# Product brief: padded dual-arm hugging robot

**Who and why**
- Our touch research group needs a robot that stands still and hugs adults, so that we can study what makes a robot hug pleasant.
- It must feel soft and warm, notice hands on its back, and let go when the user wants.

**Volume and money**
- One robot a year, for research.
- Parts and outside work: 20,000 euros.

**Targets**
- Floor space at most 2.0 m wide and 1.5 m deep; mass at most 70 kg.
- Shoulder height set by one person without tools, over at least 150 mm, reaching down to 1.3 m and up to 1.4 m.
- A user leans on the shoulders with 180 N from any side: no tipping. Or hangs on them with 300 N.
- Two six-axis arms, also used for handling studies. Reach from shoulder to fingertip at least 800 mm.
- Each arm holds itself out level without a time limit, and briefly with 2.2 kg on its end flange.
- Any joint turns 90 degrees within 3 s.
- After a stop or power cut, the unloaded arm's hand sinks no faster than 0.25 m/s, and the user can push the arms open.
- Both a bystander at the robot and an operator 3 m away can stop it (ISO 13850).
- One 230 V socket, 500 W in normal use.

**Must carry what we already own**
- Computer 182 x 178 x 36 mm; screen panel 143 x 235 x 5.5 mm; depth camera 90 x 25 x 25 mm.
- Two heating pads, 356 x 686 mm, 100 W each.
- A robe that hangs by a loop at the neck.

**Use**
- Indoors, supervised, several hours a day. Padding comes off for cleaning and repair.

**Our means**
- An institute workshop for metal, plastics, composites, textiles and electronics, with the usual contract suppliers for castings, mouldings, cut sheet, printing and coating.

**Design reasoning**

## What a hug does to the stand

The lean decides the base. At the highest shoulder setting, 1.41 m, it asks 180 N x 1.41 m = 254 N m. Two level arms that point the way of the push add 2 x 14.6 = 29 N m, which makes 283 N m. Without ballast I expect about 35 kg, centred some 115 mm behind the column. With rear feet 675 mm back, that gives 35 x 9.81 x 0.56 = 192 N m, and the robot falls.

Stretching the base to the full 1.5 m gives about 274 N m, but puts a long tail where people walk. A 10 mm steel plate under the frame weighs 26.1 kg, adds 26.1 x 9.81 x 0.437 = 112 N m, and serves as the tray for the power supplies. The total is 304 N m; an 8 mm plate would give 282 N m, just too little. Across the slanted line from a front foot to a rear foot it is about 311 N m.

## Main choices

| Question | Chosen | Rejected, and why |
|---|---|---|
| Height setting | Telescoping box tube, pinned by hand | Motor lift: cost and mass for an occasional adjustment |
| Arm mounting | Bases back to back, horizontal, on one plate | Upright bases beside the neck: they take the room of head and shoulder padding |
| Soft chest | Two air chambers, with barometer and microphone in the back one | Foam with a grid of force sensors: many wires, and stiff spots under the hands |
| Power loss | Motor phases shorted through resistors | Holding brakes: they would lock the user in |
| Sculpted links | Sintered nylon on aluminium rings | Moulded carbon fibre: five mould sets for ten links don't fit the budget |

## A column that one person can set

The outer column is 40 x 40 x 2 box tube, and the inner one 35 x 35 x 2. Nylon tape at the corners takes up the play. A knob screw with a 7 mm dog point enters one of seven holes at 25 mm pitch. An M8 guide bolt in a slot ends the travel at 1.26 and 1.41 m. Another 50 mm upward would leave only 304 - 180 x 1.46 - 29 = 12 N m, or 4%, against tipping with both arms held out. A gas spring takes 150 N of the torso's weight while the screw is out.

At the top setting the inner tube carries 180 x 0.41 = 74 N m where it leaves the outer one, or 103 N m with both arms held out. With the slot cut away its section modulus is about 2,050 mm3, so the stress is 50 MPa, or at most 71 MPa in a corner under a diagonal push, against a yield of about 205 MPa. Two side braces and a rear brace hold the outer column at about half its height. Every bolt that clamps a box tube runs in a welded spacer, so the tube can't be crushed.

## Twelve joints from two sizes of actuator

Reach is 410 + 207 + 288 = 905 mm from the shoulder axis to the mitten's tip. I estimate that the level arm asks 14.6 N m of its shoulder. The payload adds 2.2 x 9.81 x 0.836 = 18 N m.

| Axes | Needed, N m | Motor through a 75% gear, N m | Gear rated / peak, N m |
|---|---|---|---|
| Lift, shoulder | 14.6 held, 32.6 briefly | 0.16 x 160 x 0.75 = 19; 38 at peak | 16 / 37 |
| Elbow | 9.2 for the payload, about 13 in all | same | 16 / 37 |
| Forearm roll, wrist | 2.5 for the payload, about 3 in all | 0.06 x 110 x 0.75 = 5; 8 at peak | 3.6 / 7 |
| End roll | little: the load lies on its axis | same | 3.6 / 7 |

The large gear's ratio is boxed in. At 100:1 the motor gives 12 N m and can't hold the arm. Turning at 36 degrees a second leaves half a second for starting and stopping. At 200:1 that speed needs about 20 V of back-EMF plus 6 V across the winding at 2 A, more than the 24 V supply. At 160:1 it is 16 + 6 = 22 V.

Strain wave gears give these ratios in a joint that is hollow and short. One cross-roller bearing takes the link's tilt in both directions within 5 mm of width. The output flange drives its rim through four spokes, and strain gauges on two of them measure the joint's torque. That is how an arm notices a user pushing out of the hug.

## Letting the arms sink instead of drop

With the bridge off, 14.6 N m drives 14.6 / 160 / 0.16 = 0.57 A through 3 + 2 x 2.7 ohm, which is 4.8 V. The joint then turns at 4.8 / 0.16 / 160 = 0.19 rad/s, or 0.17 m/s at the fingertip. No brake locks the arm, but the force that pushes it open is still to be measured.

A relay cuts both arm supplies. Its two channels run through a button on the column's back, 680 mm above the floor, one on a post, 850 mm up, and a hand-held one on a 4 m lead. At the lowest setting the back heating pad hangs to about 0.66 m and hides the column's button, so the post stands on the stand's rear bar, clear of pads and robe. It is cut from the legs' tube. Each fixed button has a reset button in its box.

## Wires through turning joints

Lift, forearm roll and end roll turn without end, and all joints share one layout, so each has a fixed 7 mm centre tube and a slip ring. A 20-way flat cable joins one actuator to the next. Eight of its ways carry 24 V at 1 A each, against 7.7 A with all six motors at peak. Each cable has a fold of slack, so the plug can be latched while the actuator is still drawn out. Leads to the head hang along the column, with a loop for its travel.

## Making one robot

At one a year nothing may need its own mould or die.

| Pieces | Material | Process, and what it asks |
|---|---|---|
| Frame, columns, braces | Stainless 304 | Sawn tube, drilled and welded; straight cuts and mitres; the inner column and the neck post are also slotted |
| Gussets, corner plates, brackets | Stainless 304 | Laser-cut, one bent; mostly one 3 mm sheet |
| Counterweight | Steel S235 | Laser-cut, chamfered, painted |
| Gear and motor housings, caps, base plates | Aluminium 6061 | Turned and drilled; all but the gear housings also milled |
| Output flanges, lock rings, hub nuts | Aluminium 7075 | Turned; flanges also milled |
| Rotor shafts | Stainless 303 | Turned; bearing seats ground in one holding |
| Centre tubes | Stainless 304 | Turned, slotted, ground for the seals |
| Base shells, link rings, upper arms | Aluminium 6061, anodised | Shells and rings turned; arms milled as an open channel with a bonded cover |
| Short links, joint bands, head | PA12 | Sintered; free curves, no supports |
| Pads, bands | Foam, fabric | Cut flat and wrapped; hand pads turned |
| Vest | Coated cloth | Cut flat; chambers heat-sealed, yoke cemented on |
| Circuit boards | FR4 | Four-layer boards |

The upper arm is the longest link, so it gets aluminium's stiffness. Nylon creeps under a countersunk screw, so the nylon links carry bonded, keyed aluminium rings for their screws.

Gears, motors, bearings, slip rings, desktop power supplies and the stop relay are catalogue parts.

## Head and padding

The computer sits in a cradle inside the split head. A flue leads its exhaust out through the roof, so that it doesn't breathe its own warm air. Both side plates come off by thumb screws. A screw with a wide washer on the neck's front takes the robe's loop. Foam 8 to 10 mm thick covers most of each arm, held by hook-and-loop tape, and knitted mittens cover the hands.

## Assembly and service

1. Weld the rear triangle, with the stop button's post on it, and the torso post; bolt on ballast, legs, column and braces; slide the post in and clamp it.
2. Build and test each actuator on the bench.
3. Screw on the arm bases, then add actuator and link in turn. Latch each cable before the actuator goes home, and spring a band over the screws.
4. Wrap the foam, hang the vest and the heating pads, bolt on the head, lay in the supplies.

To reach a joint, take off the padding over it and open its band.

## Check against the brief

| Target | Verdict |
|---|---|
| Floor 2.0 x 1.5 m | Met by the stand: 1.65 x 1.32 m with the button on its post; held-out arms, and the barrier for handling studies, reach beyond it, and the buyer must say whether the limit covers them |
| Mass 70 kg | Not shown: the estimate, 61 to 68 kg, comes too close; to be weighed before release |
| Shoulder height | Met: 1.26 to 1.41 m; hand force to be tested |
| 180 N lean | Met by estimate with the arms down: 304 against 254 N m; not shown with both held out toward the side that gives way, against 283 N m; to be tested |
| 300 N hanging | To be tested |
| Six axes, 800 mm reach | Met: 905 mm |
| Arm held level | Open: 14.6 of 16 N m is close for an estimate; the arm's weight and its motors' heat under the foam are to be measured |
| 2.2 kg briefly | Met by estimate: 32.6 of 37 N m peak, over the rating; how long is to be tested |
| 90 degrees in 3 s | Met at full speed: 2.5 s and 1.9 s, which leaves at least 0.5 s to start and stop; near people the speed limit below may make it slower, which the buyer would have to allow |
| Sinking, pushing open | Sinking met by calculation: 0.17 m/s from the shoulder and 0.04 from elbow and wrist make 0.21 of 0.25 m/s; both to be tested |
| Stops | Three fitted: one on a 4 m lead, one on a post, clear of pads and robe, and one on the column, which the pad hides at the lowest setting, so it must move or go. The lead starts 0.4 m behind the column; 3 m in front, only 0.6 m is left to rise from floor to hand, so it must be longer; ISO 13850 to be tested |
| One socket, 500 W | One plug; pads, computer and screen take 269 W, which leaves 115 W an arm; to be measured |
| Owned equipment, robe | Met as drawn: 0.3 mm of room round computer, panel and camera; straps take the pads, a neck screw the robe |
| Soft, warm, notices hands, lets go | Foam, air, heat and sensors fitted; the software isn't in the model yet; hugs to be tested |
| Several hours a day | Gear life is still to be worked out, and lasting heat to be measured |
| Removable padding | Met; vest and heating pads come off only after the head is unbolted |
| 20,000 euros | Not costed, which must be done before release; served by sintered links, processes without moulds or dies, and catalogue supplies |

Drawbacks, and what stays open:
- With two level arms that point the way of the push, the tipping margin is only 304 - 283 = 21 N m, or 7%. That rests on estimated masses, so nobody may lean on the robot in such a pose until a pull at the shoulders has confirmed it; if it doesn't, the rear feet must move back.
- With 2.2 kg on it, a dead arm sinks at about 0.38 m/s from the shoulder alone, and at 0.38 + 0.08 + 0.08 = 0.54 m/s with elbow and wrist, so handling studies keep people clear. A barrier beyond the arms' reach, over which the post's button can still be pressed, must see to that.
- All twelve motors at peak together would pass 500 W for moments, so the controllers must limit them.
- With the shoulder alone at full speed the fingertip reaches 0.57 m/s, and more if other joints add to it, so software must slow it near people. Which speed is safe has to be measured, and the drive boards, not the computer, must hold it.
- Estimated temperatures at lasting peak current in 45 C air come within 20 C of the limits of the motor bridge and the inlet diodes; release waits for measured ones.
- The stretched hand sags an estimated 5 mm, and 12 mm with the payload.

Next steps, neither of them in the model below:
1. Measure which speed is safe near people, and set the limit; release waits for this.
2. Lay out the barrier for the things that the arms will handle, and put it up before the first handling study; release needn't wait.

design.py (build123d, millimetres) builds the pieces and their assembly, and ends with product, the parts list, where each made piece names the folder of its shop programs. Its other words: bodies: what moves as one, the first standing still; joins: how the copies of a body hold; joints: a tree, each at 0 in the pose drawn; stops: copies that meet at the end of a range; couples: gears, screws, belts and cables; cables: drawn only; order: each copy with the way it comes from, and how far; show: about six seconds of the product at work; slings: cloth or cord fast to two bodies; bends: pressed aside as the other moves; yearly: how many are made in a year; spec: the ratings, loads, sizes and flows of such a product; drives: what moves each axis; tools: tool points with their payload; tolerances: datums, sizes and fits that matter, by piece. Part 1 of 4:

FILE: design.py
"""2.0: a stainless stand, two padded six-axis arms, an inflated sensing vest under heating pads, and a head with a screen."""

import functools
import math
from bisect import bisect
from collections import namedtuple
from itertools import accumulate

from build123d import *


# ---- Stand
WALL, TUBE_R, PLATE = 2, 4, 3  # box tubes and their corner plates
FRAME_LO, FRAME_H, LEG_W, COLUMN = 30, 50, 30, 40
FRAME_TOP, FRAME_MID = FRAME_LO + FRAME_H, FRAME_LO + FRAME_H / 2
KNEE_X, LEG_ANGLE = 450, 33  # where the legs cross the crossbar, and their angle to the fore-and-aft line
LEG_JOINT, LEG_TIP, LEG_FOOT = 20, 660, 625  # along a leg from the crossbar
LEG_BOLTS, REAR_BOLT, CORNER_ENDS, CORNER_X = (38, 72), -42, (-65, 88), 375
BOLT_HOLE, FOOT_HOLE = 9, 11  # M8 and M10, ISO 273 medium
SPACER_D, NECK_SPACER_D, SPACER_WALL, WELD_GAP, WELD_CHAMFER = 12, 10, 1.5, 0.2, 1.6  # every bolt that clamps a box tube runs in a spacer, welded in flush
GUSSET_W, GUSSET_TOP, GUSSET_X, GUSSET_Z = 150, 165, 55, 128
BRACE_D, BRACE_WALL, BRACE_X, SIDE_SLOPE = 14, 1.5, 386, 45
REAR_BRACE_Y, REAR_SLOPE = 590, 35
REAR_BAR_Y, REAR_BAR_HALF, REAR_FOOT_X = 675, 415, 380  # two spread rear feet bear a lean from any side
TAB_L, TAB_W, TAB_SEAT, TAB_REACH = 50, 32, 14, 22  # brace's centre from the tab's end; bolt from the brace's centre
WEIGHT_T, WEIGHT_X, WEIGHT_BOLT_X, WEIGHT_END, WEIGHT_CHAMFER = 10, 360, 240, 680, 0.5
COLUMN_TOP, SLIDER, SLIDER_LO = 1000, 35, 725
GUIDE_Z, CLAMP_Z, SLOT_W, TRAVEL = 800, 800, 8.4, (-150, 0)
INDEX_PITCH, INDEX_HOLE, DOG_D, DOG_L = 25, 7.5, 7, 5  # the clamp screw's dog point (ISO 4028) carries the torso in a row of holes
GAS_L, GAS_STROKE, GAS_SPARE, GAS_D, GAS_ROD, GAS_PIN = 475, 170, 2, 18, 8, 8  # a gas spring in the inner column balances the torso while the screw is out
GLIDE_T, GLIDE_LEG, GLIDE_L = 0.35, 6, 270  # tape round the inner column's corners takes up its play
SHOULDER_Z = 1410
BRACKET_T, BRACKET_D, BRACKET_STEP, BRACKET_TAIL, BRACKET_HORN, WELD_LAND = 10, 100, 62, 100, 86, 3
MOUNT_CIRCLE, MOUNT_PILOT, MOUNT_FIRST = 52, 30, 22.5
NECK_TOP, NECK_HOLE, NECK_BOLTS = 116, 6.6, ((-9, 101), (9, 107))  # above the shoulder axis
NECK_SCREW_Z, NECK_SCREW_TAP, NECK_WASHER_D = 76, (13, 16), 18  # the screw and wide washer on the neck's front, which take the robe's loop
TIE_Z, TIE_W, TIE_T, TIE_ROOM = -215, 4.8, 1.2, 5  # the cable tie that takes the leads' weight off their plugs
LASHING_Z, LASHING_W, LASHING_T, LASHING_ROOM = 522, 34, 1.5, 6  # the strap that gathers the leads behind the column
# The supplies lie on the counterweight, among their leads, and so does the operator's hand-held stop between hugs; the power strip and the stop relay are screwed down
SUPPLY_AT = {"Power strip": [(-62, 290)], "Arm supply": [(45, 160), (140, 160)], "Computer adapter": [(-135, 110)], "Screen adapter": [(-135, 300)], "Pad switch": [(-200, 110), (225, 110)],
             "Stop relay": [(75, 380)], "Stop pendant": [(-198, 262)]}
LUG_AT, LUG_W, LUG_T, EARTH_AT = {"Power strip": (0, 237), "Stop relay": (41, 0)}, 16, 3, (-130, 410)
STOP_X, STOP_Z, STOP_STRAP_Z, STOP_LUG, STOP_PLATE = 130, 850, 480, 47, (25, 8, 114)  # a fixed stop button, at hand height on a post on the rear bar, clear of pads and robe; the arms can reach it, and only the controller keeps them off
COLUMN_STOP_Z = 680  # another, on the column's back

# ---- Arm: lengths from joint to joint
BASE_L, SHOULDER_L, UPPER_L, FORE_L, FORE_OFFSET, WRIST_L = 156.75, 118.75, 410, 207.3, 9.8, 103.75
POSE = {"left": (80, 10), "right": (-88, -8)}  # shoulder and elbow, from the stretched arm
SHOULDER_SWING, ELBOW_SWING, WRIST_SWING = 133, 161, 115
SHELL, SHOULDER_WALL, FORE_WALL, WRIST_SHELL, LINK_GAP, LIP_T = 2.5, 4.5, 3, 2, 0.8, 2  # LINK_GAP: from a joint's middle to each link's end
SEAT_PLAY = 0.1  # of a link on an actuator or a base plate, before the screws draw it tight
SPIGOT_WALL, BOND_GAP, RING_KEY, RING_KEY_H = 1.5, 0.2, 6, 3  # the aluminium rings that carry the screws of a nylon link are bonded and keyed into it
DEEP_CAP, UPPER_CAP, WRIST_CAP, HAND_L = 51, 39, 31, 31
BASE_D, BASE_PLATE_D, BASE_PLATE_T, BASE_FLOOR, BASE_SCREW_Z = 100, 93, 12, 5, 7
BASE_BAND, BASE_WALL, BASE_PORT, BASE_PORT_Z = 35, 2, (44, 17, 3), 24
CONTROLLER_D, CONTROLLER_T, CONTROLLER_Z, CONTROLLER_CIRCLE, CONTROLLER_EDGE, PORT_X, INLET_PEG = 84, 1.6, 16, 74, 37, 10, 4.6
# Rows: x along the link, y0, y1 across, z0, z1 along the cross joint, fullness, widest line
SHOULDER_ROWS = [(13.5, -42, 42, -42, 42, 2, 0), (24, -42, 42, -41.5, 43, 2, 1), (40, -39, 39, -26, 46, (2.1, 2), 8), (58, -37, 37, -2, 48, (2.4, 2.4), 20), (76, -38, 38, 14, 50, (2.8, 3.2), 27), (94, -40, 40, 14.5, 50, (3.2, 4), 27), (SHOULDER_L, -41, 41, 14.5, 50, (3.3, 5), 27)]
UPPER_WAIST, UPPER_TOP, UPPER_EDGE = 54, 14.5, 12  # the upper arm is a milled channel, closed by a bonded cover under the foam
UPPER_CHAMFER = 0.3  # on the rims of the channel and the collars
CHANNEL_X, CHANNEL_WALL, CHANNEL_FLOOR, CHANNEL_R, CHANNEL_CORNER, CUP_D = 52, 3, 1.5, 8, 10, 71.5
TUNNEL_D, TUNNEL_Z, TUNNEL_X, UNDERCUT_D = 50, (-29, -17), (29, 59, 82), 78  # a disc cutter opens the flat cable's way from each cup to the channel
LID_X, LID_END_R, LID_T, LID_SCREW = 38, 43.5, 1, (43, 32)  # the cover's screws stand beside the way of the link screws
FORE_ROWS = [(0, -41, 41, 14.5, 50, (3.3, 5), 27), (48, -33, 33, 14, 50, (2.8, 3.4), 29), (90, -28, 28, 6, 48, 2.4, 26), (132, -28, 28, -12, 44, 2.1, 16), (160, -32, 32, -21, 43, 2, 11), (FORE_L - 13.5, -33, 33, FORE_OFFSET - 33, FORE_OFFSET + 33, 2, FORE_OFFSET)]
WRIST_ROWS = [(13.5, -33, 33, -33, 33, 2, 0), (24, -33, 33, -32.5, 35, 2, 1), (44, -30, 30, -13, 42, 2.1, 13), (62, -29, 29, 8, 48, 2.6, 27), (76, -30, 30, 14, 50, 3.4, 31), (WRIST_L, -32, 32, 14, 50, 4.5, 31)]
KNUCKLE_ROWS = [(0, -32, 32, -30, -14, 4.5, -21), (22, -30, 30, -30, -14, 4, -21), (42, -25, 25, -30, -13, 3, -21), (62, -19, 19, -29, -10, 2.4, -19)]
KNUCKLE_DOME = 46  # where the cup round the last motor begins

# ---- Actuators; z runs from the middle of the joint toward the output
Size = namedtuple("Size", "name seat waist collar body band spigot lap race ring spline spline_w gear_l cup wave_w boss boss_circle boss_screw boss_screws spline_circle stator air screws first spokes spoke window ratio rated peak speed")
LARGE = Size("Large", seat=74.5, waist=64, collar=81, body=84, band=26, spigot=78, lap=10, race=(40, 51), ring=54, spline=60, spline_w=5, gear_l=12.5, cup=44, wave_w=5, boss=27, boss_circle=19.5, boss_screw=4, boss_screws=6,
             spline_circle=54, stator=48, air=34, screws=6, first=30, spokes=45, spoke=4, window=7, ratio=160, rated=16, peak=37, speed=36)
SMALL = Size("Small", seat=58, waist=48, collar=64, body=66, band=24, spigot=61.5, lap=7, race=(30, 41), ring=44, spline=50, spline_w=4.5, gear_l=11, cup=36, wave_w=4, boss=23, boss_circle=17, boss_screw=3, boss_screws=4,
             spline_circle=44, stator=38, air=25, screws=4, first=45, spokes=0, spoke=2.5, window=5, ratio=110, rated=3.6, peak=7, speed=48)
# Through a gear of 75%, the large motor gives 19 N m at 1 A and 38 N m at its 2 A peak; the small one 5 N m at 0.8 A and 8 N m at 1.3 A. The ratings are the gears'.
GEAR_Z, SEAT_TOP, SEAT_END, HOUSING_END, HOUSING_SCREW_Z = -18, -4, -13.5, -19.5, -8
RACE_W, LOCK_W, FLANGE_T, POST_H, FINE = 5, 3, 7, 1.5, 0.5  # FINE: pitch of the lock rings
BALL_ID, BALL_OD, BALL_W, BALL_LIP = 12, 21, 5, 18.5  # bearing 6801, sealed on both sides
# The front bearing locates the rotor both ways: its outer ring lies between a lip and a retaining ring, its inner ring between the shaft's collar and the wave generator's hub
# At 37 N m the gear thrusts 69 N toward the lip when it drives, and 44 N toward the ring, which bears 1 kN, when it brakes
FRONT_BALL_Z, BALL_LIP_T, COLLAR_D, RETAINER_D, RETAINER_BORE, RETAINER_T, RETAINER_PLAY = -23, 1, 14.8, 21.7, 19.2, 0.5, 0.05
RUNNING_GAP, WAVE_SEAT, WAVE_RECESS = 0.5, 3.5, 1.5  # the front bearing's boss reaches into the wave generator's recess
SPRING_ROOM, SPRING_BITE, SPRING_T = 0.8, 0.1, 0.3  # a wave spring, 1.3 high when free, preloads both rotor bearings with 20 N and lets the rear one float
STACK_TOP, STACK_END, OVERHANG, MOTOR_WALL_Z, BOSS_D = -24.5, -30.5, 3, -21, 24
REAR_BALL_Z, MOTOR_END, CAP_END, DRIVE_Z, COVER_END = -36, -35, -38, -40, -46
WAVE_BORE, ROTOR_BORE, SHAFT_BORE, TUBE_D, TUBE_WALL = 11, 14, 8, 7, 0.5  # the slip ring's three plugs, 5.4 x 1.2 at most, pass the tube one by one
TUBE_SLOT, TUBE_SLOT_L, TUBE_KEY_L, TUBE_CHAMFER = 2, 3, 2, 0.25  # the slip ring's keys float in the slot, 1 above its floor
TUBE_SEAL_D, TUBE_SEAL_W, TUBE_SEAL_GRIP = 11, 2, 0.3  # two lip seals on the ground tube, in the wave generator and in the output flange, keep the grease in the gear
COVER_T, COVER_ARM, COVER_HUB, COVER_R, COVER_LIFT, COVER_FLOOR = 1.2, 6, 10, 1, 0.5, 0.5  # COVER_LIFT: of its hub over the drive board
JAW_W, JAW_REACH, JAW_SLIT, JAW_SCREW_Y, JAW_SCREW_Z = COVER_HUB, 7.8, 1, 5.5, -43.6  # tightened to 0.1 N m, the clamp holds 0.5 N m; slip ring and seals drag 0.02 N m
MAGNET_D, MAGNET_T, MAGNET_BORE = 17, 2, 10
BOARD_T, DRIVE_D, DRIVE_CIRCLE, DRIVE_BORE, TORQUE_D, TORQUE_CIRCLE = 1, 48, 41, 9, 44, 25.5
GAP_PAD, GAP_PAD_AT = (7, 12, 2.5), (13.5, 4)  # a soft thermal pad under the drive board's bridge, squeezed onto the motor cap
RIBBON_W, RIBBON_MOUTH, DRIVE_SOCKET_R, TORQUE_SOCKET_R, CONTROLLER_SOCKET_R = 21, 4.3, 14.6, 12.2, 33  # 20 ways of 1 mm, and where its sockets stand
SLIP_D, SLIP_L, THROUGH_FIRST, MOTOR_LEAD_ANGLE, SLIP_LEAD_ANGLE, NOTCH = 12.5, 13, 30, 300, 60, 3
TORQUE_BORE = SLIP_D + 0.2
TAP_DRILL = {2: 1.6, 3: 2.5, 4: 3.3, 6: 5, 8: 6.8, 10: 8.5}

# ---- Padding
FOAM, THIN_FOAM, SEAM = 10, 8, 0.2  # SEAM: degrees left open on each side
SLEEVE_X, SLEEVE_WRAP = (5.5, 215), 280  # from the robot's middle; open below for the plugs
HOOD_X, HOOD_FROM, HOOD_WRAP = 185, -125, 275  # degrees from the top, front negative
HOOD_EDGE = [(0, 212), (0.2, 230), (0.36, 292), (0.52, 306), (0.72, 342), (1, 280)]  # outer edge: share of the wrap, x
UPPER_PAD_R, UPPER_PAD_ARC, UPPER_PAD_X = (80, 17), 25, (14, 46, 366)  # an oval of four arcs, inside; the front reaches higher than the back
FORE_PAD_BORE, FORE_PAD_L, FORE_PAD_AT, FORE_PAD_LEAN, FORE_PAD_SEAM = 68, 138, (52, 26), 7, 55
TAPE_W, TAPE_T, TAPE_WRAP = 20, 1, 30
FASTENER_L, FASTENER_WRAP, FASTENER_AT = 86, 55, (44, 148, 252)  # hook-and-loop strips along the left upper pad
FLAP_L, FLAP_WRAP = 170, 70  # a second layer of foam on the front of the right upper pad, and how far it goes round each edge
HOOD_BAND_X, HOOD_BAND_W = 196, 14  # the band round the right shoulder pad
SEAM_TAPES = (30, 80)  # along the left forearm pad
TIP_D, TIP_FROM, TIP_END = 76, 14, 72
CUFF_LAND_D, CUFF_LAND_END = 70, 22  # the round land on the wrist link that the mitten's cuff grips
KNIT, KNIT_GRIP, CUFF_END, WELT_END = 3, 0.4, 132, 44  # the welt is the cuff's doubled end
MITTEN_GRIPS = ((16, CUFF_LAND_D - KNIT_GRIP), (180, SMALL.body - KNIT_GRIP))  # each grip: along the mitten, and its bore
MITTEN_ROWS = [(-3, -48, 48, -48, 48, 2, 0), (40, -52, 52, -50, 55, 2.2, 2), (104, -54, 54, -47, 60, 2.6, 6), (155, -52, 52, -47, 52, 2.3, 2), (210, -48, 48, -46, 46, 2.1, 0), (288, -43, 43, -42, 42, 2, 0)]

# ---- Vest and heating pads; heights from the shoulder axis
FILM, YOKE_W, NECK_OVAL, YOKE_LAP, FLANGE = 0.5, 366, (170, 110), 17, 14
Chamber = namedtuple("Chamber", "lean drop length top bottom outer inner")  # half widths at top and bottom; depth of each film
FRONT = Chamber(lean=3, drop=18, length=415, top=154, bottom=250, outer=72, inner=52)
BACK = Chamber(lean=6, drop=18, length=405, top=154, bottom=272, outer=112, inner=58)
VALVE_AT, VALVE_HOLE, EXIT_AT, EXIT_HOLE = (0.7, 0.88), 8, (0.62, 0.9), 9  # shares of width and length
SENSOR_LEAD, CORE_D, CORE_CIRCLE = 3, 0.8, 3.6  # six solid cores, so that no air creeps along strands
POT_D, POT_L, POT_FLOOR, JACKET_IN = 6.4, 12, 3, 2  # the lead's jacket ends in the wire seal's cup, where the cores are spread and potted one by one
PAD_W, PAD_T, QUILT = 356, 12, ((0.25, 0.5, 0.75), 0.21, 0.055, 14)  # columns of stitches, their width and pitch (shares of the pad), and the width that they gather
HEM_T, HEM_Z = 3, 6  # the flat hem along the top, which takes the straps
PAD_SEAMS, PAD_FOOT_SEAM, PAD_TAG = (0.03, 0.375, 0.625, 0.97), 0.975, (0.8, 0.97, 14)  # seams down the pad and along its foot, as shares; the tag sewn into the front one, and its length
FRONT_PAD = [(54, 66, 0), (-10, 97, 0), (-90, 150, 44), (-230, 164, 30), (-360, 166, 30), (-480, 146, 26), (-618, 124, 24)]  # the drape: height, distance from the column, crown
BACK_PAD = [(54, 68, 0), (-10, 122, 0), (-90, 198, 44), (-230, 216, 26), (-360, 230, 20), (-480, 226, 16), (-600, 214, 14)]
STRAP_X, STRAP_W, STRAP_T, STRAP_LAP, STRAP_R = 68, 38, 2, 48, 10

# ---- Head; x across, y back from the face, z up from the face's middle
FACE_AT, HEAD_TILT = (-127, 249), 13.5
HEAD_ROWS = [(14.6, 178, 296), (120, 172, 276), (228, 154, 248)]  # y, width, height
HEAD_SIDE_SAG, HEAD_TOP_SAG, HEAD_R, HEAD_WALL, FRAME_T = 8, 12, 22, 3, 14
WINDOW, WINDOW_Z, PANEL, PANEL_Z = (131, 228), -7, (143, 5.5, 235), -10
CAMERA, CAMERA_Z, CAMERA_WINDOW = (90, 25, 25), 123, (82, 19)
FACE_SCREWS = [(52, 135), (56, -135)]
FACE_HOLE, FACE_COUNTERBORE = 3.6, 6.5  # M3, ISO 273 coarse and DIN 974
FACE_SLOT, LAP_SLOT = 0.6, 2  # the lower screws of face and laps stand in upright slots, so much longer than wide, which take up the prints' scatter
HATCH_Y, HATCH_H, HATCH_Z, HATCH_R, HATCH_T, HATCH_OPEN = (34, 185), 184, -4, 18, 2.2, (42, 148)
KNOB_X, KNOB_Y, KNOB_PITCH = 84, 160, 122
COMPUTER, COMPUTER_Y, ANTENNA_Y, ANTENNA_D, ANTENNA_TOP = (36, 182, 178), 125, 190, 7, 185
WEB_Y, LAP_X, LAP_Z = (62, 150), -8, 104
# Every lead ends in a right-angle plug on the computer's top, in the bay that the side plates open: side and y of each
PLUG, PLUGS = (13, 12, 14), {"camera": (1, 76), "video": (1, 91), "microcontroller": (1, 106), "left arm": (1, 121), "power": (1, 136), "speaker": (-1, 106), "right arm": (-1, 121)}
ARDUINO, ARDUINO_Y, ARDUINO_X = (69, 53), 100, 27
ARDUINO_HOLES = [(-20.5, -24), (-19, 24), (31.5, -19), (31.5, 9)]  # Arduino Uno
SPEAKER = (32, 86, 71)
CUSHION, CUSHION_GAP, CUSHION_X, CUSHION_Z, CAMERA_CUSHION_X = (8, 3, 16), 2, 64, 90, 12  # foam behind screen and camera, squeezed by a third
LEDGE, GRILLE, GRILLE_PITCH = 3, (24, 2, 1), 4  # GRILLE: a slot of the computer's inlet and outlet
LOW_VENTS = ((40, 68), range(26, 92, 6), 3)  # x, y and width; the computer's fan draws the room's air in here, past screen and camera
# A flue leads the computer's exhaust out through the roof, so that none returns to its inlet: at 3.5 l/s the slots cost 8 Pa, and the head stays within 3 K of the room
FLUE_X, TOP_VENTS = 32, ((8, 30), range(155, 215, 7), 4)
DIMPLE, FINGER_NOTCH = (147, 7, 0.8), (18, 24)  # in each side plate: y, across, deep; and the notch behind the plate, by which it is lifted out
HEAD_SEAT, HEAD_SCREWS, CABLE_PORT = -147, [(11, 50), (11, 138)], (176, 30)
U_Y, U_FOOT, U_DEPTH, U_PLAY = (40, 148), (72, 120), 44, 0.2  # head bracket

sin, cos, tan = (lambda a, f=f: f(math.radians(a)) for f in (math.sin, math.cos, math.tan))
APEX_BOLT_X = KNEE_X - REAR_BRACE_Y * tan(LEG_ANGLE)
CROSSBAR_HALF = KNEE_X - LEG_W / 2 / cos(LEG_ANGLE)
TAB_FACE = COLUMN / 2 + PLATE
SIDE_RUN, REAR_RUN = BRACE_X - TAB_FACE, REAR_BRACE_Y - TAB_FACE
SIDE_BRACE_Z = FRAME_TOP + 2 * PLATE + SIDE_RUN * tan(SIDE_SLOPE)
REAR_BRACE_Z = FRAME_TOP + PLATE + REAR_RUN * tan(REAR_SLOPE)
SLEEVE_R = BASE_D / 2 + FOAM
HEAD = Pos(0, FACE_AT[0], SHOULDER_Z + FACE_AT[1]) * Rot(HEAD_TILT, 0, 0)


# ======== Shapes that several pieces use

def polar(r, angle, z=0):
    return (r * cos(angle), r * sin(angle), z)


def ring_angles(count, first=0):
    return [first + 360 * k / count for k in range(count)]


def rod(d, start, end):
    way = Vector(end) - Vector(start)
    return Solid.make_cylinder(d / 2, way.length, Plane(start, z_dir=way))


def block(xs, ys, zs):
    return Solid.make_box(xs[1] - xs[0], ys[1] - ys[0], zs[1] - zs[0], Plane((xs[0], ys[0], zs[0])))


def facing(at, way):
    """The place of a screw, nut or hole whose own z points that way."""
    return Plane(at, z_dir=way).location


def eased(points):
    """Corners (diameter, z) of a turned contour; a third number chamfers that corner, and at either end the face beside it."""
    out = []
    for k, (d, z, *c) in enumerate(points):
        if not c:
            out.append((d, z))
            continue
        near = [points[j][:2] if 0 <= j < len(points) else (d - math.copysign(9, c[0]), z) for j in (k - 1, k + 1)]
        for nd, nz in near:
            run = math.hypot((nd - d) / 2, nz - z)
            out.append((round(d + (nd - d) * abs(c[0]) / run, 3), round(z + (nz - z) * abs(c[0]) / run, 3)))
    return out


def half_section(outside, inside=None):
    """The sketch of a turned piece. Both contours run from top to bottom; a bore's end chamfers are negative."""
    inside = inside or [(0, outside[0][1]), (0, outside[-1][1])]
    points = list(dict.fromkeys(eased(outside) + eased(inside)[::-1]))
    return Face(Wire.make_polygon([(d / 2, 0, z) for d, z in points]))


def turned(outside, inside=None):
    return Solid.revolve(half_section(outside, inside), 360, Axis.Z)


def washer(outer, inner, low, high):
    return turned([(outer, high), (outer, low)], [(inner, high), (inner, low)])


def tapped(d, depth, drilled):
    """A blind tapped hole along -z, with its pilot and the drill's point."""
    core = TAP_DRILL[d]
    return turned([(d, 0), (d, -depth), (core, -depth), (core, -drilled), (0, -drilled - core / 2 / tan(70))])


def sunk(d, depth):
    """A clearance hole along -z for an ISO 10642 head that ends at z = 0."""
    head, hole = 2.24 * d, d + 0.4
    return turned([(head + 2, 1), (hole, (hole - head) / 2), (hole, -depth)])


def sunk_slot(d, depth, travel):
    """The same hole, drawn out along x by so much."""
    head, hole = 2.24 * d, d + 0.4
    with BuildPart() as cut:
        for wide, z in ((head + 2, 1), (hole, (hole - head) / 2), (hole, -depth)):
            with BuildSketch(Plane.XY.offset(z)):
                SlotCenterToCenter(travel, wide)
        loft(ruled=True)
    return cut.part


def plate_outline(corners, radius):
    face = Face(Wire.make_polygon(corners))
    face = face.fillet_2d(radius, face.vertices())
    return face if face.normal_at().Z > 0 else -face


def arc_slot(radius, width, start, end, z=0):
    """What a cutter of that width leaves along an arc."""
    mid, cap = (start + end) / 2, lambda a, way: Vector(polar(radius, a, z)) + Vector(polar(width / 2, a + 90 * way))
    out, into = radius + width / 2, radius - width / 2
    return Face(Wire([Edge.make_three_point_arc(*(polar(out, a, z) for a in (start, mid, end))), Edge.make_three_point_arc(polar(out, end, z), cap(end, 1), polar(into, end, z)),
                      Edge.make_three_point_arc(*(polar(into, a, z) for a in (end, mid, start))), Edge.make_three_point_arc(polar(into, start, z), cap(start, -1), polar(out, start, z))]))


def arcs_between(angles, radius, cutter, land):
    """Arcs of a cutter that leave a land of that width at each angle."""
    gap = math.degrees(math.asin((cutter + land) / 2 / radius))
    return [(a + gap, a + 360 / len(angles) - gap) for a in angles]


def strip(steps, thickness):
    """The section in XZ of a strip that starts along +x. Steps: a straight length, or (angle, inner radius) for a bend upward."""
    at, heading, under, over = Vector(0, 0, 0), 0, [], []
    up = lambda a: Vector(-sin(a), 0, cos(a))
    for step in steps:
        if isinstance(step, tuple):
            angle, radius = step
            centre, turns = at + up(heading) * (radius + thickness), (heading, heading + angle / 2, heading + angle)
            under.append(Edge.make_three_point_arc(*(centre - up(a) * (radius + thickness) for a in turns)))
            over.append(Edge.make_three_point_arc(*(centre - up(a) * radius for a in turns)))
            heading += angle
            at = centre - up(heading) * (radius + thickness)
        else:
            end = at + Vector(cos(heading), 0, sin(heading)) * step
            under.append(Edge.make_line(at, end))
            over.append(Edge.make_line(at + up(heading) * thickness, end + up(heading) * thickness))
            at = end
    return Face(Wire([Edge.make_line((0, 0, thickness), (0, 0, 0)), *under, Edge.make_line(at, at + up(heading) * thickness), *over[::-1]]))


def section(x, y0, y1, z0, z1, n, mid):
    """The outline across X at x, widest at height mid. n (above, below): 2 an ellipse, 3 full, 6 nearly square."""
    y, half, edges = (y0 + y1) / 2, (y1 - y0) / 2, []
    for high, power in zip((z1 - mid, z0 - mid), n):
        turns = [k * math.pi / 400 for k in range(401)]
        rise = [abs(math.sin(t)) ** (2 / power) if 0 < k < 400 else 0 for k, t in enumerate(turns)]
        fine = [Vector(x, y + half * math.copysign(abs(math.cos(t)) ** (2 / power), math.cos(t)), mid + high * r) for t, r in zip(turns, rise)]
        run = [0, *accumulate((b - a).length for a, b in zip(fine, fine[1:]))]
        spots = [(bisect(run, s := run[-1] * k / 12) - 1, s) for k in range(1, 12)]
        points = [fine[0], *(fine[i] + (fine[i + 1] - fine[i]) * ((s - run[i]) / (run[i + 1] - run[i])) for i, s in spots), fine[-1]]
        ways = [Vector(0, 0, way * high).normalized() * (run[-1] / 12) for way in (1, -1)]
        edges.append(Edge.make_spline(points, ways, parameters=list(range(13)), scale=False))
    return Wire(edges)


def domed(row, depth):
    """Rows that close a body over that depth."""
    x, y0, y1, z0, z1, n, mid = row
    return [(x - depth * (1 - math.sqrt(1 - f * f)), y0 * f, y1 * f, mid + (z0 - mid) * f, mid + (z1 - mid) * f, n, mid) for f in (1, 0.97, 0.87, 0.7, 0.5, 0.3, 0.12)]


def even(rows):
    """Rows at even steps, on curves that pass through the given ones and never overshoot them: a loft through uneven sections bulges."""
    flat = [(*r[:5], *(r[5] if isinstance(r[5], tuple) else (r[5], r[5])), r[6]) for r in rows]
    steps = [math.hypot(b[0] - a[0], max(abs(v - u) for u, v in zip(a[1:5], b[1:5]))) for a, b in zip(flat, flat[1:])]
    rates = [[(v - u) / h for u, v in zip(a, b)] for a, b, h in zip(flat, flat[1:], steps)]
    slopes = [rates[0], *([2 * p * q / (p + q) if p * q > 0 else 0 for p, q in zip(a, b)] for a, b in zip(rates, rates[1:])), rates[-1]]
    out, count = [], min(max(round(sum(steps) / 15), 20), 40)
    for i in range(count):
        s, k = i * sum(steps) / (count - 1), 0
        while k < len(steps) - 1 and s > steps[k]:
            s, k = s - steps[k], k + 1
        t, h = s / steps[k], steps[k]
        r = [(1 + 2 * t) * (1 - t) ** 2 * a + t * (1 - t) ** 2 * h * p + t * t * (3 - 2 * t) * b + t * t * (t - 1) * h * q for a, b, p, q in zip(flat[k], flat[k + 1], slopes[k], slopes[k + 1])]
        out.append((*r[:5], (r[5], r[6]), r[7]))
    return out


def body(rows, wall=0.0, past=(0, 0), dome=0):
    """A smooth solid along X through the rows; with wall, the room inside it, which runs past its ends by so much. dome rounds the far end."""
    if wall:
        slope = lambda k, i: (rows[min(k + 1, len(rows) - 1)][i] - rows[max(k - 1, 0)][i]) / (rows[min(k + 1, len(rows) - 1)][0] - rows[max(k - 1, 0)][0])
        rows = [(r[0], *(r[i] + wall * math.hypot(1, slope(k, i)) * (1 if i % 2 else -1) for i in range(1, 5)), *r[5:]) for k, r in enumerate(rows)]
    first, last = (rows[0][0] - past[0], *rows[0][1:]), (rows[-1][0] + past[1], *rows[-1][1:])
    return Solid.make_loft([section(*r) for r in even([first, *rows[1:-1], *(domed(last, dome - wall) if dome else [last])])])


# ======== Stand

def box_tube(wide, high, start, end, mitres=(0, 0)):
    """Box tube along x; each end may be mitred in plan."""
    with BuildPart() as tube:
        with BuildSketch(Plane.YZ.offset(start - wide)):
            RectangleRounded(wide, high, TUBE_R)
            RectangleRounded(wide - 2 * WALL, high - 2 * WALL, TUBE_R - WALL, mode=Mode.SUBTRACT)
        extrude(amount=end - start + 2 * wide)
        split(bisect_by=Plane((start, 0, 0), z_dir=polar(1, -mitres[0])))
        split(bisect_by=Plane((end, 0, 0), z_dir=polar(-1, -mitres[1])))
    return tube.part


def on_leg(along, aside=0):
    """A point in plan on the +x leg."""
    return (KNEE_X + along * sin(LEG_ANGLE) + aside * cos(LEG_ANGLE), -along * cos(LEG_ANGLE) + aside * sin(LEG_ANGLE))


# Each tube: width, height, its ends, their mitres, and its holes (diameter, mouth, way in, depth)
Tube = namedtuple("Tube", "wide high start end mitres holes")
SPACER_HOLE, NECK_SPACER_HOLE = SPACER_D + WELD_GAP, NECK_SPACER_D + WELD_GAP
down = lambda x, high, d=SPACER_HOLE, y=0: (d, (x, y, high / 2), (0, 0, -1), high)
across = lambda x, wide, d=SPACER_HOLE, z=0: (d, (x, -wide / 2, z), (0, 1, 0), wide)
from_behind = lambda x, wide, d: (d, (x, -wide / 2, 0), (0, 1, 0), WALL + 1)
from_below = lambda x, high, d: (d, (x, 0, -high / 2), (0, 0, 1), WALL + 1)
CROSSBAR = Tube(COLUMN, FRAME_H, -CROSSBAR_HALF, CROSSBAR_HALF, (LEG_ANGLE, -LEG_ANGLE),
                [*(down(s * x, FRAME_H) for s in (1, -1) for x in (WEIGHT_BOLT_X, BRACE_X + TAB_REACH)), *(across(s * GUSSET_X, COLUMN) for s in (1, -1)), from_below(0, FRAME_H, FOOT_HOLE)])
REAR_LEG = Tube(LEG_W, FRAME_H, -(REAR_BAR_Y - LEG_W / 2) / cos(LEG_ANGLE), LEG_JOINT, (LEG_ANGLE, 0), [down(x, FRAME_H) for x in (REAR_BOLT, -REAR_BRACE_Y / cos(LEG_ANGLE))])
REAR_BAR = Tube(LEG_W, FRAME_H, -REAR_BAR_HALF, REAR_BAR_HALF, (0, 0), [from_below(s * REAR_FOOT_X, FRAME_H, FOOT_HOLE) for s in (1, -1)])
FRONT_LEG = Tube(LEG_W, FRAME_H, LEG_JOINT + 1, LEG_TIP, (0, 0), [*(down(x, FRAME_H) for x in LEG_BOLTS), from_below(LEG_FOOT, FRAME_H, FOOT_HOLE)])
# Upright tubes: own x is the height, own z points to +x
STOP_POST = Tube(LEG_W, FRAME_H, FRAME_TOP, STOP_Z + STOP_PLATE[2] / 2 + 3, (0, 0), [])
OUTER_COLUMN = Tube(COLUMN, COLUMN, FRAME_TOP, COLUMN_TOP, (0, 0),
                    [across(GUSSET_Z, COLUMN), across(REAR_BRACE_Z + TAB_REACH, COLUMN), down(SIDE_BRACE_Z + TAB_REACH, COLUMN), down(GUIDE_Z, COLUMN, SLOT_W), from_behind(CLAMP_Z, COLUMN, FOOT_HOLE)])
GAS_PIN_Z = GUIDE_Z + GAS_L - GAS_SPARE - TRAVEL[1]
INNER_COLUMN = Tube(SLIDER, SLIDER, SLIDER_LO, SHOULDER_Z - BRACKET_STEP, (0, 0),
                    [*(from_behind(CLAMP_Z - lift, SLIDER, INDEX_HOLE) for lift in range(TRAVEL[0], TRAVEL[1] + 1, INDEX_PITCH)), down(GAS_PIN_Z, SLIDER, GAS_PIN)])
NECK_POST = Tube(COLUMN, COLUMN, BRACKET_STEP, NECK_TOP, (0, 0), [down(z, COLUMN, NECK_SPACER_HOLE, -y) for y, z in NECK_BOLTS])
UPRIGHT = Plane((0, 0, 0), x_dir=(0, 0, 1), z_dir=(1, 0, 0)).location
SLOT_ENDS = (GUIDE_Z - TRAVEL[1] + (SLOT_W - 8) / 2, GUIDE_Z - TRAVEL[0] - (SLOT_W - 8) / 2)  # the M8 guide bolt stops there
FORK_W = BRACKET_T + WELD_GAP  # column and neck post are forked, and welded along both sides of the bracket's tongues
COLUMN_FORK, NECK_FORK = (SHOULDER_Z - BRACKET_TAIL, SHOULDER_Z - BRACKET_STEP), (BRACKET_STEP, BRACKET_HORN)


def weld_mouths(d, at, way, depth):
    """Both mouths of a spacer's hole, each with its way in; none for another hole."""
    return [(Vector(at), Vector(way)), (Vector(at) + Vector(way) * depth, -Vector(way))] if d in (SPACER_HOLE, NECK_SPACER_HOLE) else []


def drilled_tube(tube):
    with BuildPart() as piece:
        add(box_tube(*tube[:5]))
        for d, at, way, depth in tube.holes:
            add(rod(d, at, Vector(at) + Vector(way) * depth), mode=Mode.SUBTRACT)
            for mouth, inward in weld_mouths(d, at, way, depth):
                add(facing(mouth, -inward) * turned([(d + 2 * WELD_CHAMFER, 0), (d, -WELD_CHAMFER)]), mode=Mode.SUBTRACT)
    return piece.part


def make_crossbar():
    return drilled_tube(CROSSBAR)


def make_rear_leg():
    return drilled_tube(REAR_LEG)


def make_rear_bar():
    return drilled_tube(REAR_BAR)


def make_stop_post():
    return drilled_tube(STOP_POST)


def make_front_leg():
    return drilled_tube(FRONT_LEG)


def make_outer_column():
    return drilled_tube(OUTER_COLUMN)


def forked_tube(tube, fork):
    with BuildPart() as piece:
        add(drilled_tube(tube))
        with BuildSketch(Plane.XZ), Locations((sum(fork) / 2, 0)):
            SlotCenterToCenter(fork[1] - fork[0], FORK_W)
        extrude(amount=tube.wide, both=True, mode=Mode.SUBTRACT)
    return piece.part


def make_neck_post():
    return forked_tube(NECK_POST, NECK_FORK)


def spacer(d, length):
    with BuildPart() as piece:
        with BuildSketch():
            Circle(d / 2)
            Circle(d / 2 - SPACER_WALL, mode=Mode.SUBTRACT)
        extrude(amount=length)
    return piece.part


def make_long_spacer():
    return spacer(SPACER_D, FRAME_H)


def make_short_spacer():
    return spacer(SPACER_D, COLUMN)


def make_neck_spacer():
    return spacer(NECK_SPACER_D, COLUMN)


def make_inner_column():
    with BuildPart() as piece:
        add(forked_tube(INNER_COLUMN, COLUMN_FORK))
        with BuildSketch(), Locations((sum(SLOT_ENDS) / 2, 0)):
            SlotCenterToCenter(SLOT_ENDS[1] - SLOT_ENDS[0], SLOT_W)
        extrude(amount=SLIDER, both=True, mode=Mode.SUBTRACT)
    return piece.part


def flat_plate(corners, radius, holes, thickness=PLATE, d=BOLT_HOLE):
    with BuildPart() as piece:
        with BuildSketch():
            add(plate_outline(corners, radius))
            with Locations(*holes):
                Circle(d / 2, mode=Mode.SUBTRACT)
        extrude(amount=thickness)
    return piece.part


CORNER_BOLTS = [*(on_leg(s) for s in (*LEG_BOLTS, REAR_BOLT)), (BRACE_X + TAB_REACH, 0)]
GUSSET_BOLTS = [(GUSSET_X, FRAME_MID), (-GUSSET_X, FRAME_MID), (0, GUSSET_Z)]
APEX_BOLTS = [(s * APEX_BOLT_X, REAR_BRACE_Y) for s in (1, -1)]
WEIGHT_BOLTS = [(WEIGHT_BOLT_X, 0), (-WEIGHT_BOLT_X, 0), *APEX_BOLTS]
WEIGHT_FEET = [(0, 0)]
LUG_SCREWS = {piece: [(SUPPLY_AT[piece][0][0] + s * x, SUPPLY_AT[piece][0][1] + s * y) for s in (1, -1)] for piece, (x, y) in LUG_AT.items()}
WEIGHT_TAPS = {10: WEIGHT_FEET, 8: WEIGHT_BOLTS, 6: [EARTH_AT], 4: [p for places in LUG_SCREWS.values() for p in places]}
mirrored = lambda half: [*half, *((-x, y) for x, y in half[::-1])]
rear_edge = lambda y: (KNEE_X + LEG_W / 2 / cos(LEG_ANGLE) - y * tan(LEG_ANGLE), y)


def make_corner_plate():
    edge = LEG_W / 2 + 2
    rear, front = CORNER_ENDS
    return flat_plate([on_leg(front, -edge), on_leg(front, edge), on_leg(rear, edge), on_leg(rear, -edge), (CORNER_X - 5, COLUMN / 2), (CORNER_X - 5, -COLUMN / 2)], 4, CORNER_BOLTS)


def make_gusset():
    return flat_plate(mirrored([(GUSSET_W / 2, FRAME_LO + 4), (GUSSET_W / 2, FRAME_TOP - 4), (COLUMN / 2 - 2, GUSSET_TOP)]), 6, GUSSET_BOLTS)


def make_apex_plate():
    return flat_plate(mirrored([rear_edge(REAR_BRACE_Y - 25), rear_edge(WEIGHT_END)]), 6, APEX_BOLTS)


def make_brace_tab():
    return flat_plate([(x, y * TAB_W / 2) for x, y in ((-TAB_SEAT, -1), (TAB_L - TAB_SEAT, -1), (TAB_L - TAB_SEAT, 1), (-TAB_SEAT, 1))], 4, [(TAB_REACH, 0)])


def make_stop_plate():
    wide, thick, long = STOP_PLATE
    with BuildPart() as piece:
        Box(long, wide, thick, align=(Align.CENTER, Align.CENTER, Align.MIN))
        with Locations((STOP_LUG, 0), (-STOP_LUG, 0)):
            Hole(2)
    return piece.part


def weight_outline():
    return plate_outline(mirrored([(WEIGHT_X, -COLUMN / 2), rear_edge((rear_edge(0)[0] - WEIGHT_X) / tan(LEG_ANGLE)), rear_edge(WEIGHT_END)]), 10)


def make_counterweight():
    with BuildPart() as piece:
        extrude(weight_outline(), WEIGHT_T)
        chamfer(piece.edges().filter_by(Plane.XY), WEIGHT_CHAMFER)
        for d, places in WEIGHT_TAPS.items():
            with Locations(*places):
                Hole(d / 2)
    return piece.part


def brace(run, slope):
    """Round tube along x from the frame up to the column, mitred to lie on both."""
    length = run / cos(slope)
    with BuildPart() as piece:
        with BuildSketch(Plane.YZ.offset(-BRACE_D)):
            Circle(BRACE_D / 2)
            Circle(BRACE_D / 2 - BRACE_WALL, mode=Mode.SUBTRACT)
        extrude(amount=length + 2 * BRACE_D)
        split(bisect_by=Plane((0, 0, 0), z_dir=polar(1, 90 - slope)))
        split(bisect_by=Plane((length, 0, 0), z_dir=polar(-1, -slope)))
    return piece.part


def make_side_brace():
    return brace(SIDE_RUN, SIDE_SLOPE)


def make_rear_brace():
    return brace(REAR_RUN, REAR_SLOPE)


def bracket_outline():
    """The disc between the arms, with a tongue for the column and one for the neck post."""
    with BuildSketch() as sketch:
        Circle(BRACKET_D / 2)
        for wide, tip, way in ((SLIDER, BRACKET_TAIL, -1), (COLUMN, BRACKET_HORN, 1)):
            with Locations((0, way * tip / 2)):
                RectangleRounded(wide + 2 * WELD_LAND, tip, 2)
        Circle(MOUNT_PILOT / 2, mode=Mode.SUBTRACT)
    return sketch.face()


NECK_SCREW = facing((-COLUMN / 2 - WELD_LAND, NECK_SCREW_Z, BRACKET_T / 2), (-1, 0, 0))


def make_shoulder_bracket():
    with BuildPart() as piece:
        extrude(bracket_outline(), BRACKET_T)
        with PolarLocations(MOUNT_CIRCLE / 2, 8, MOUNT_FIRST):
            Hole(3)
        add(NECK_SCREW * tapped(6, *NECK_SCREW_TAP), mode=Mode.SUBTRACT)
    return piece.part


U_HALF = COLUMN / 2 + U_PLAY
U_BOLTS = [(HEAD.inverse() * Pos(0, y, SHOULDER_Z + z)).position for y, z in NECK_BOLTS]


def cheek_corners():
    """A cheek of the head bracket below its bend: y in the head, depth under the seat."""
    return [(U_Y[0], 2 * PLATE), (U_Y[0], 4 * PLATE), (U_FOOT[0], U_DEPTH), (U_FOOT[1], U_DEPTH), (U_Y[1], 4 * PLATE), (U_Y[1], 2 * PLATE)]


def make_head_bracket():
    """A U on its back; z runs down from the head's seat."""
    with BuildPart() as piece:
        for side in (1, -1):
            half = Pos(0, U_Y[0], 0) * strip([U_HALF - PLATE, (90, PLATE), U_DEPTH - 2 * PLATE], PLATE)
            extrude(half if side > 0 else half.mirror(Plane.YZ), U_Y[1] - U_Y[0], dir=(0, 1, 0))
        with BuildSketch(Plane.YZ):
            Polygon((U_Y[0], 0), *cheek_corners(), (U_Y[1], 0), align=None)
            with Locations(*((p.Y, HEAD_SEAT - p.Z) for p in U_BOLTS)):
                Circle(NECK_HOLE / 2, mode=Mode.SUBTRACT)
        extrude(amount=COLUMN, both=True, mode=Mode.INTERSECT)
        with Locations(*((s * x, y) for x, y in HEAD_SCREWS for s in (1, -1))):
            Hole(2.75)
    return piece.part


# ======== Actuators

Levels = namedtuple("Levels", "nose race_lo race_hi top flange_lo flange_hi board spline_top")


def levels(s):
    """Heights on the output side, stacked up from the gear."""
    steps = accumulate([GEAR_Z + s.gear_l, LOCK_W, RACE_W, LOCK_W, 0.5, FLANGE_T, POST_H])
    return Levels(*steps, GEAR_Z + s.spline_w)


THROUGH_ANGLES, DRIVE_ANGLES, TORQUE_ANGLES = ring_angles(6, THROUGH_FIRST), ring_angles(3), ring_angles(2, 90)
RELIEF, SLIP_FIT, PILOT_FIT, PRESS_FIT = 0.4, 0.04, 0.01, 0.02
BALL_SEAT, BALL_JOURNAL = BALL_OD + PILOT_FIT, BALL_ID + PRESS_FIT / 2  # H6 and k5
WAVE_PRESS = 0.04  # s6 in the wave generator's H7 bore
RADIAL_TAP, THROUGH_TAP, POST_TAP = (6.5, 7.5), (6.5, 7.5), (6, 7)  # tapped and drilled depth
boss_tap = lambda s: (s.boss_screw * 1.5 + 1.5, s.boss_screw * 1.5 + 3)
seal_bore = lambda s: s.race[1] - 4
cavity = lambda s: s.race[1] - 3
nut_thread = lambda s: s.race[0] - 2


def gear_housing_contours(s):
    z, relief = levels(s), s.ring + RELIEF
    return ([(s.waist, z.top, 0.3), (s.waist, SEAT_TOP), (s.seat, SEAT_TOP, 0.5), (s.seat, SEAT_END, 0.5), (s.spline + 4, SEAT_END), (s.spline + 4, HOUSING_END, 0.3)],
            [(s.ring, z.top), (s.ring, z.race_hi + 0.6), (relief, z.race_hi + 0.6), (relief, z.race_hi - 0.4), (s.race[1], z.race_hi - 0.4, 0.3), (s.race[1], z.race_lo),
             (cavity(s), z.race_lo), (cavity(s), z.spline_top), (s.spline, z.spline_top), (s.spline, HOUSING_END, -0.3)])


def gear_housing(s):
    with BuildPart() as piece:
        revolve(half_section(*gear_housing_contours(s)), Axis.Z)
        add([facing(polar(s.spline_circle / 2, a, levels(s).spline_top), (0, 0, -1)) * tapped(3, *THROUGH_TAP) for a in THROUGH_ANGLES], mode=Mode.SUBTRACT)
        add([facing(polar(s.seat / 2, a, HOUSING_SCREW_Z), polar(1, a)) * tapped(3, *RADIAL_TAP) for a in ring_angles(s.screws, s.first)], mode=Mode.SUBTRACT)
    return piece.part


SEAL_W, TORQUE_POSTS, POST_CUTTER, POST_LAND = 1.4, (21, 30), 6, 4.5
hub_floor = lambda s: levels(s).nose + boss_tap(s)[1] + 2
seal_floor = lambda s: hub_floor(s) - TUBE_SEAL_W - 0.3


def output_contours(s):
    z, bore, hub, thread = levels(s), s.race[0], seal_bore(s) - 0.4, nut_thread(s)
    seal, root, relief = z.race_hi + 1.1, seal_bore(s) - 1.7, thread - 2 * RELIEF
    return ([(TORQUE_POSTS[1], z.board), (TORQUE_POSTS[1], z.flange_hi), (s.seat, z.flange_hi, 0.5), (s.seat, z.flange_lo, 0.3), (hub, z.flange_lo), (hub, seal + SEAL_W), (root, seal + SEAL_W), (root, seal), (hub, seal),
             (hub, z.race_hi + 0.4), (bore + 4.4, z.race_hi + 0.4), (bore + 4.4, z.race_hi), (bore, z.race_hi), (bore, z.race_lo + 0.8, 0.3), (relief, z.race_lo + 0.8), (relief, z.race_lo - 0.2),
             (thread, z.race_lo - 0.2), (thread, z.nose, 0.3), (WAVE_BORE - PILOT_FIT, z.nose), (WAVE_BORE - PILOT_FIT, z.nose - 1.8, 0.3)],
            [(TORQUE_POSTS[0], z.board), (TORQUE_POSTS[0], hub_floor(s)), (TUBE_SEAL_D, hub_floor(s), 0.3), (TUBE_SEAL_D, seal_floor(s)), (SHAFT_BORE, seal_floor(s)), (SHAFT_BORE, z.nose - 1.8)])


def windows(s):
    """Radius of the windows that leave the torque sensor's four spokes, and their arcs."""
    radius = (seal_bore(s) + s.window) / 2
    return radius, arcs_between(ring_angles(4, s.spokes), radius, s.window, s.spoke)


def post_cuts(angles, circle, cutter, land, z, height):
    """What is milled off a turned ridge to leave posts for a board."""
    return [Solid.extrude(arc_slot(circle / 2, cutter, *arc, z), (0, 0, height)) for arc in arcs_between(angles, circle / 2, cutter, land)]


def output_flange(s):
    z, (radius, arcs) = levels(s), windows(s)
    with BuildPart() as piece:
        revolve(half_section(*output_contours(s)), Axis.Z)
        add([Solid.extrude(arc_slot(radius, s.window, *arc, z.flange_lo), (0, 0, FLANGE_T)) for arc in arcs], mode=Mode.SUBTRACT)
        add(post_cuts(TORQUE_ANGLES, TORQUE_CIRCLE, POST_CUTTER, POST_LAND, z.flange_hi, POST_H), mode=Mode.SUBTRACT)
        add([Pos(polar(TORQUE_CIRCLE / 2, a, z.board)) * tapped(2, *POST_TAP) for a in TORQUE_ANGLES], mode=Mode.SUBTRACT)
        add([facing(polar(s.boss_circle / 2, a, z.nose), (0, 0, -1)) * tapped(s.boss_screw, *boss_tap(s)) for a in ring_angles(s.boss_screws)], mode=Mode.SUBTRACT)
        add([rod(3, polar(radius, a, z.flange_lo + FLANGE_T / 2), polar(s.seat, a, z.flange_lo + FLANGE_T / 2)) for a in ring_angles(s.screws, s.first)], mode=Mode.SUBTRACT)
    return piece.part


SPANNER_HOLE, SPANNER_DEPTH = 1.5, 2  # blind in the lock ring, whose bore is the seal's track


def lock_ring_contours(s):
    return [(s.ring, LOCK_W, 0.3), (s.ring, 0, 0.3)], [(seal_bore(s), LOCK_W, -0.5), (seal_bore(s), 0)]


def hub_nut_contours(s):
    return [(s.race[0] + 4.4, LOCK_W, 0.2), (s.race[0] + 4.4, 0, 0.2)], [(nut_thread(s), LOCK_W), (nut_thread(s), 0)]


def spanner_circle(contours):
    return (contours[0][0][0] + contours[1][0][0]) / 2


def threaded_ring(contours, depth=LOCK_W):
    with BuildPart() as piece:
        revolve(half_section(*contours), Axis.Z)
        with Locations((0, 0, LOCK_W)), PolarLocations(spanner_circle(contours) / 2, 2):
            Hole(SPANNER_HOLE / 2, depth)
    return piece.part


RETAINER_GROOVE = (FRONT_BALL_Z - RETAINER_T - RETAINER_PLAY, FRONT_BALL_Z)
gear_room = lambda s: s.cup + 2

def motor_housing_contours(s):
    pilot, step, lip, (low, high) = s.spline - PILOT_FIT, HOUSING_END - 0.2, FRONT_BALL_Z + BALL_W, RETAINER_GROOVE
    return ([(BOSS_D, lip + BALL_LIP_T, 0.3), (BOSS_D, GEAR_Z), (pilot, GEAR_Z, 0.3), (pilot, step), (s.spline + 2, step), (s.spline + 2, MOTOR_END, 0.3)],
            [(BALL_LIP, lip + BALL_LIP_T), (BALL_LIP, lip), (BALL_SEAT, lip), (BALL_SEAT, high), (RETAINER_D, high), (RETAINER_D, low), (BALL_SEAT, low),
             (BALL_SEAT, STACK_TOP, 0.3), (s.stator, STACK_TOP), (s.stator, MOTOR_END, -0.3)])


FLUTE_CUTTER, FLUTE_LAND, FLUTE_L, STATOR_WALL = 8, 7, 13, 2  # the housing is milled thin between its screws
flute_circle = lambda s: s.stator + 2 * STATOR_WALL + FLUTE_CUTTER


def motor_housing(s):
    with BuildPart() as piece:
        revolve(half_section(*motor_housing_contours(s)), Axis.Z)
        add([washer(s.stator - 1, BOSS_D, STACK_TOP, MOTOR_WALL_Z), washer(gear_room(s), BOSS_D, GEAR_Z - RUNNING_GAP, GEAR_Z)], mode=Mode.SUBTRACT)
        add(post_cuts(THROUGH_ANGLES, flute_circle(s), FLUTE_CUTTER, FLUTE_LAND, MOTOR_END, FLUTE_L), mode=Mode.SUBTRACT)
        with PolarLocations(s.spline_circle / 2, 6, THROUGH_FIRST):
            Hole(1.7)
        add(Rot(0, 0, MOTOR_LEAD_ANGLE) * block((BOSS_D / 2, s.seat), (-NOTCH / 2, NOTCH / 2), (MOTOR_END, MOTOR_END + NOTCH)), mode=Mode.SUBTRACT)
    return piece.part


DRIVE_POSTS, CAP_CUTTER = (36, 46), 8


def motor_cap_contours(s):
    pilot, top, floor = s.stator - PILOT_FIT, REAR_BALL_Z + BALL_W, REAR_BALL_Z - SPRING_ROOM
    return ([(BOSS_D, top, 0.3), (BOSS_D, MOTOR_END + 1), (pilot, MOTOR_END + 1, 0.3), (pilot, MOTOR_END), (s.spline + 2, MOTOR_END), (s.spline + 2, CAP_END, 0.2), (DRIVE_POSTS[1], CAP_END), (DRIVE_POSTS[1], DRIVE_Z)],
            [(BALL_SEAT, top, -0.3), (BALL_SEAT, floor), (BALL_LIP, floor), (BALL_LIP, CAP_END), (DRIVE_POSTS[0], CAP_END), (DRIVE_POSTS[0], DRIVE_Z)])


def motor_cap(s):
    with BuildPart() as piece:
        revolve(half_section(*motor_cap_contours(s)), Axis.Z)
        add(post_cuts(DRIVE_ANGLES, DRIVE_CIRCLE, CAP_CUTTER, POST_LAND, DRIVE_Z, CAP_END - DRIVE_Z), mode=Mode.SUBTRACT)
        add([facing(polar(s.spline_circle / 2, a, CAP_END), (0, 0, -1)) * sunk(3, 5) for a in THROUGH_ANGLES], mode=Mode.SUBTRACT)
        with PolarLocations(DRIVE_CIRCLE / 2, 3):
            Hole(1)
    return piece.part


MAGNET_Z = REAR_BALL_Z - 0.5


SHAFT_TOP, SHAFT_STEP = GEAR_Z + WAVE_SEAT, GEAR_Z - 0.2  # the step lies inside the front bearing, so that the wave generator bears on the inner ring


def rotor_shaft_contours(stock=0):
    """Both journals and the wave generator's seat are ground in one holding; stock is left on them for that. The seat's press carries the motor's torque and the gear's thrust."""
    press, journal, rear, end = WAVE_BORE + WAVE_PRESS + stock, BALL_JOURNAL + stock, REAR_BALL_Z + BALL_W, MAGNET_Z - MAGNET_T
    rotor, magnet, stack = ROTOR_BORE - SLIP_FIT, MAGNET_BORE - SLIP_FIT, STACK_TOP - RUNNING_GAP
    return ([(press, SHAFT_TOP, 0.3), (press, SHAFT_STEP), (journal, SHAFT_STEP, 0.2), (journal, FRONT_BALL_Z), (COLLAR_D, FRONT_BALL_Z), (COLLAR_D, stack), (rotor, stack), (rotor, rear, 0.2),
             (journal, rear), (journal, MAGNET_Z, 0.3), (magnet, MAGNET_Z), (magnet, end, 0.3)], [(SHAFT_BORE, SHAFT_TOP), (SHAFT_BORE, end)])


def make_rotor_shaft():
    with BuildPart() as piece:
        revolve(half_section(*rotor_shaft_contours()), Axis.Z)
    return piece.part


TUBE_BORE, TUBE_SEAT = TUBE_D - 2 * TUBE_WALL, TUBE_D + SLIP_FIT
tube_ends = lambda s: (COVER_END + COVER_FLOOR, levels(s).flange_hi - 1)


def centre_tube_contours(s):
    low, high = tube_ends(s)
    return [(TUBE_D, high, TUBE_CHAMFER), (TUBE_D, low, TUBE_CHAMFER)], [(TUBE_BORE, high), (TUBE_BORE, low)]


def centre_tube(s):
    """Its plain end passes both seals and is clamped in the board cover; the other end carries the output's magnet, and is slotted for the slip ring."""
    with BuildPart() as piece:
        revolve(half_section(*centre_tube_contours(s)), Axis.Z)
        with Locations((0, 0, tube_ends(s)[1])):
            Box(2 * TUBE_D, TUBE_SLOT, 2 * TUBE_SLOT_L, mode=Mode.SUBTRACT)
    return piece.part


COVER_TOP = DRIVE_Z - BOARD_T
COVER_POSTS, JAW_SCREW = [polar(DRIVE_CIRCLE / 2, a, COVER_END) for a in DRIVE_ANGLES], facing((JAW_W / 2, JAW_SCREW_Y, JAW_SCREW_Z), (1, 0, 0))


def cover_outline(arms=()):
    """The hub with its jaws, and an arm at each of those angles."""
    with BuildSketch() as sketch:
        Circle(COVER_HUB / 2)
        Rectangle(JAW_W, JAW_REACH, align=(Align.CENTER, Align.MIN))
        for a in arms:
            SlotCenterPoint(polar(DRIVE_CIRCLE / 4, a)[:2], polar(DRIVE_CIRCLE / 2, a)[:2], COVER_ARM)
        if arms:
            fillet([v for v in sketch.vertices() if Vector(v).length < COVER_HUB and any(abs(abs(Vector(v).dot(Vector(polar(1, a + 90)))) - COVER_ARM / 2) < 1e-3 for a in arms)], COVER_R)
    return sketch.face()


def make_board_cover():
    """Three arms hold the drive board down, and leave its plugs free; the slit hub clamps the centre tube."""
    hub, floor = COVER_TOP - COVER_LIFT, COVER_END + COVER_FLOOR
    with BuildPart() as piece:
        extrude(Pos(0, 0, COVER_END) * cover_outline(DRIVE_ANGLES), COVER_T)
        extrude(Pos(0, 0, COVER_END) * cover_outline(), hub - COVER_END)
        with Locations(*COVER_POSTS):
            Cylinder(COVER_ARM / 2, COVER_TOP - COVER_END, align=(Align.CENTER, Align.CENTER, Align.MIN))
        add([facing(post, (0, 0, -1)) * sunk(2, COVER_TOP - COVER_END) for post in COVER_POSTS], mode=Mode.SUBTRACT)
        revolve(half_section([(TUBE_SEAT + 0.6, hub), (TUBE_SEAT, hub - 0.3), (TUBE_SEAT, floor), (TUBE_BORE, floor), (TUBE_BORE, COVER_END + 0.3), (TUBE_BORE + 0.6, COVER_END)]), Axis.Z, mode=Mode.SUBTRACT)
        add(block((-JAW_SLIT / 2, JAW_SLIT / 2), (0, JAW_REACH + COVER_R), (COVER_END, hub)), mode=Mode.SUBTRACT)
        add(JAW_SCREW * turned([(2.2, 0), (2.2, -JAW_W / 2), (2, -JAW_W / 2), (2, -JAW_W)]), mode=Mode.SUBTRACT)
    return piece.part


def round_board(d, bore, circle, angles):
    with BuildPart() as piece:
        with BuildSketch():
            Circle(d / 2)
            Circle(bore / 2, mode=Mode.SUBTRACT)
            with Locations(*(polar(circle / 2, a) for a in angles)):
                Circle(1.1, mode=Mode.SUBTRACT)
        extrude(amount=BOARD_T)
    return piece.part


def make_drive_board():
    return round_board(DRIVE_D, DRIVE_BORE, DRIVE_CIRCLE, DRIVE_ANGLES)


def make_torque_board():
    return round_board(TORQUE_D, TORQUE_BORE, TORQUE_CIRCLE, TORQUE_ANGLES)
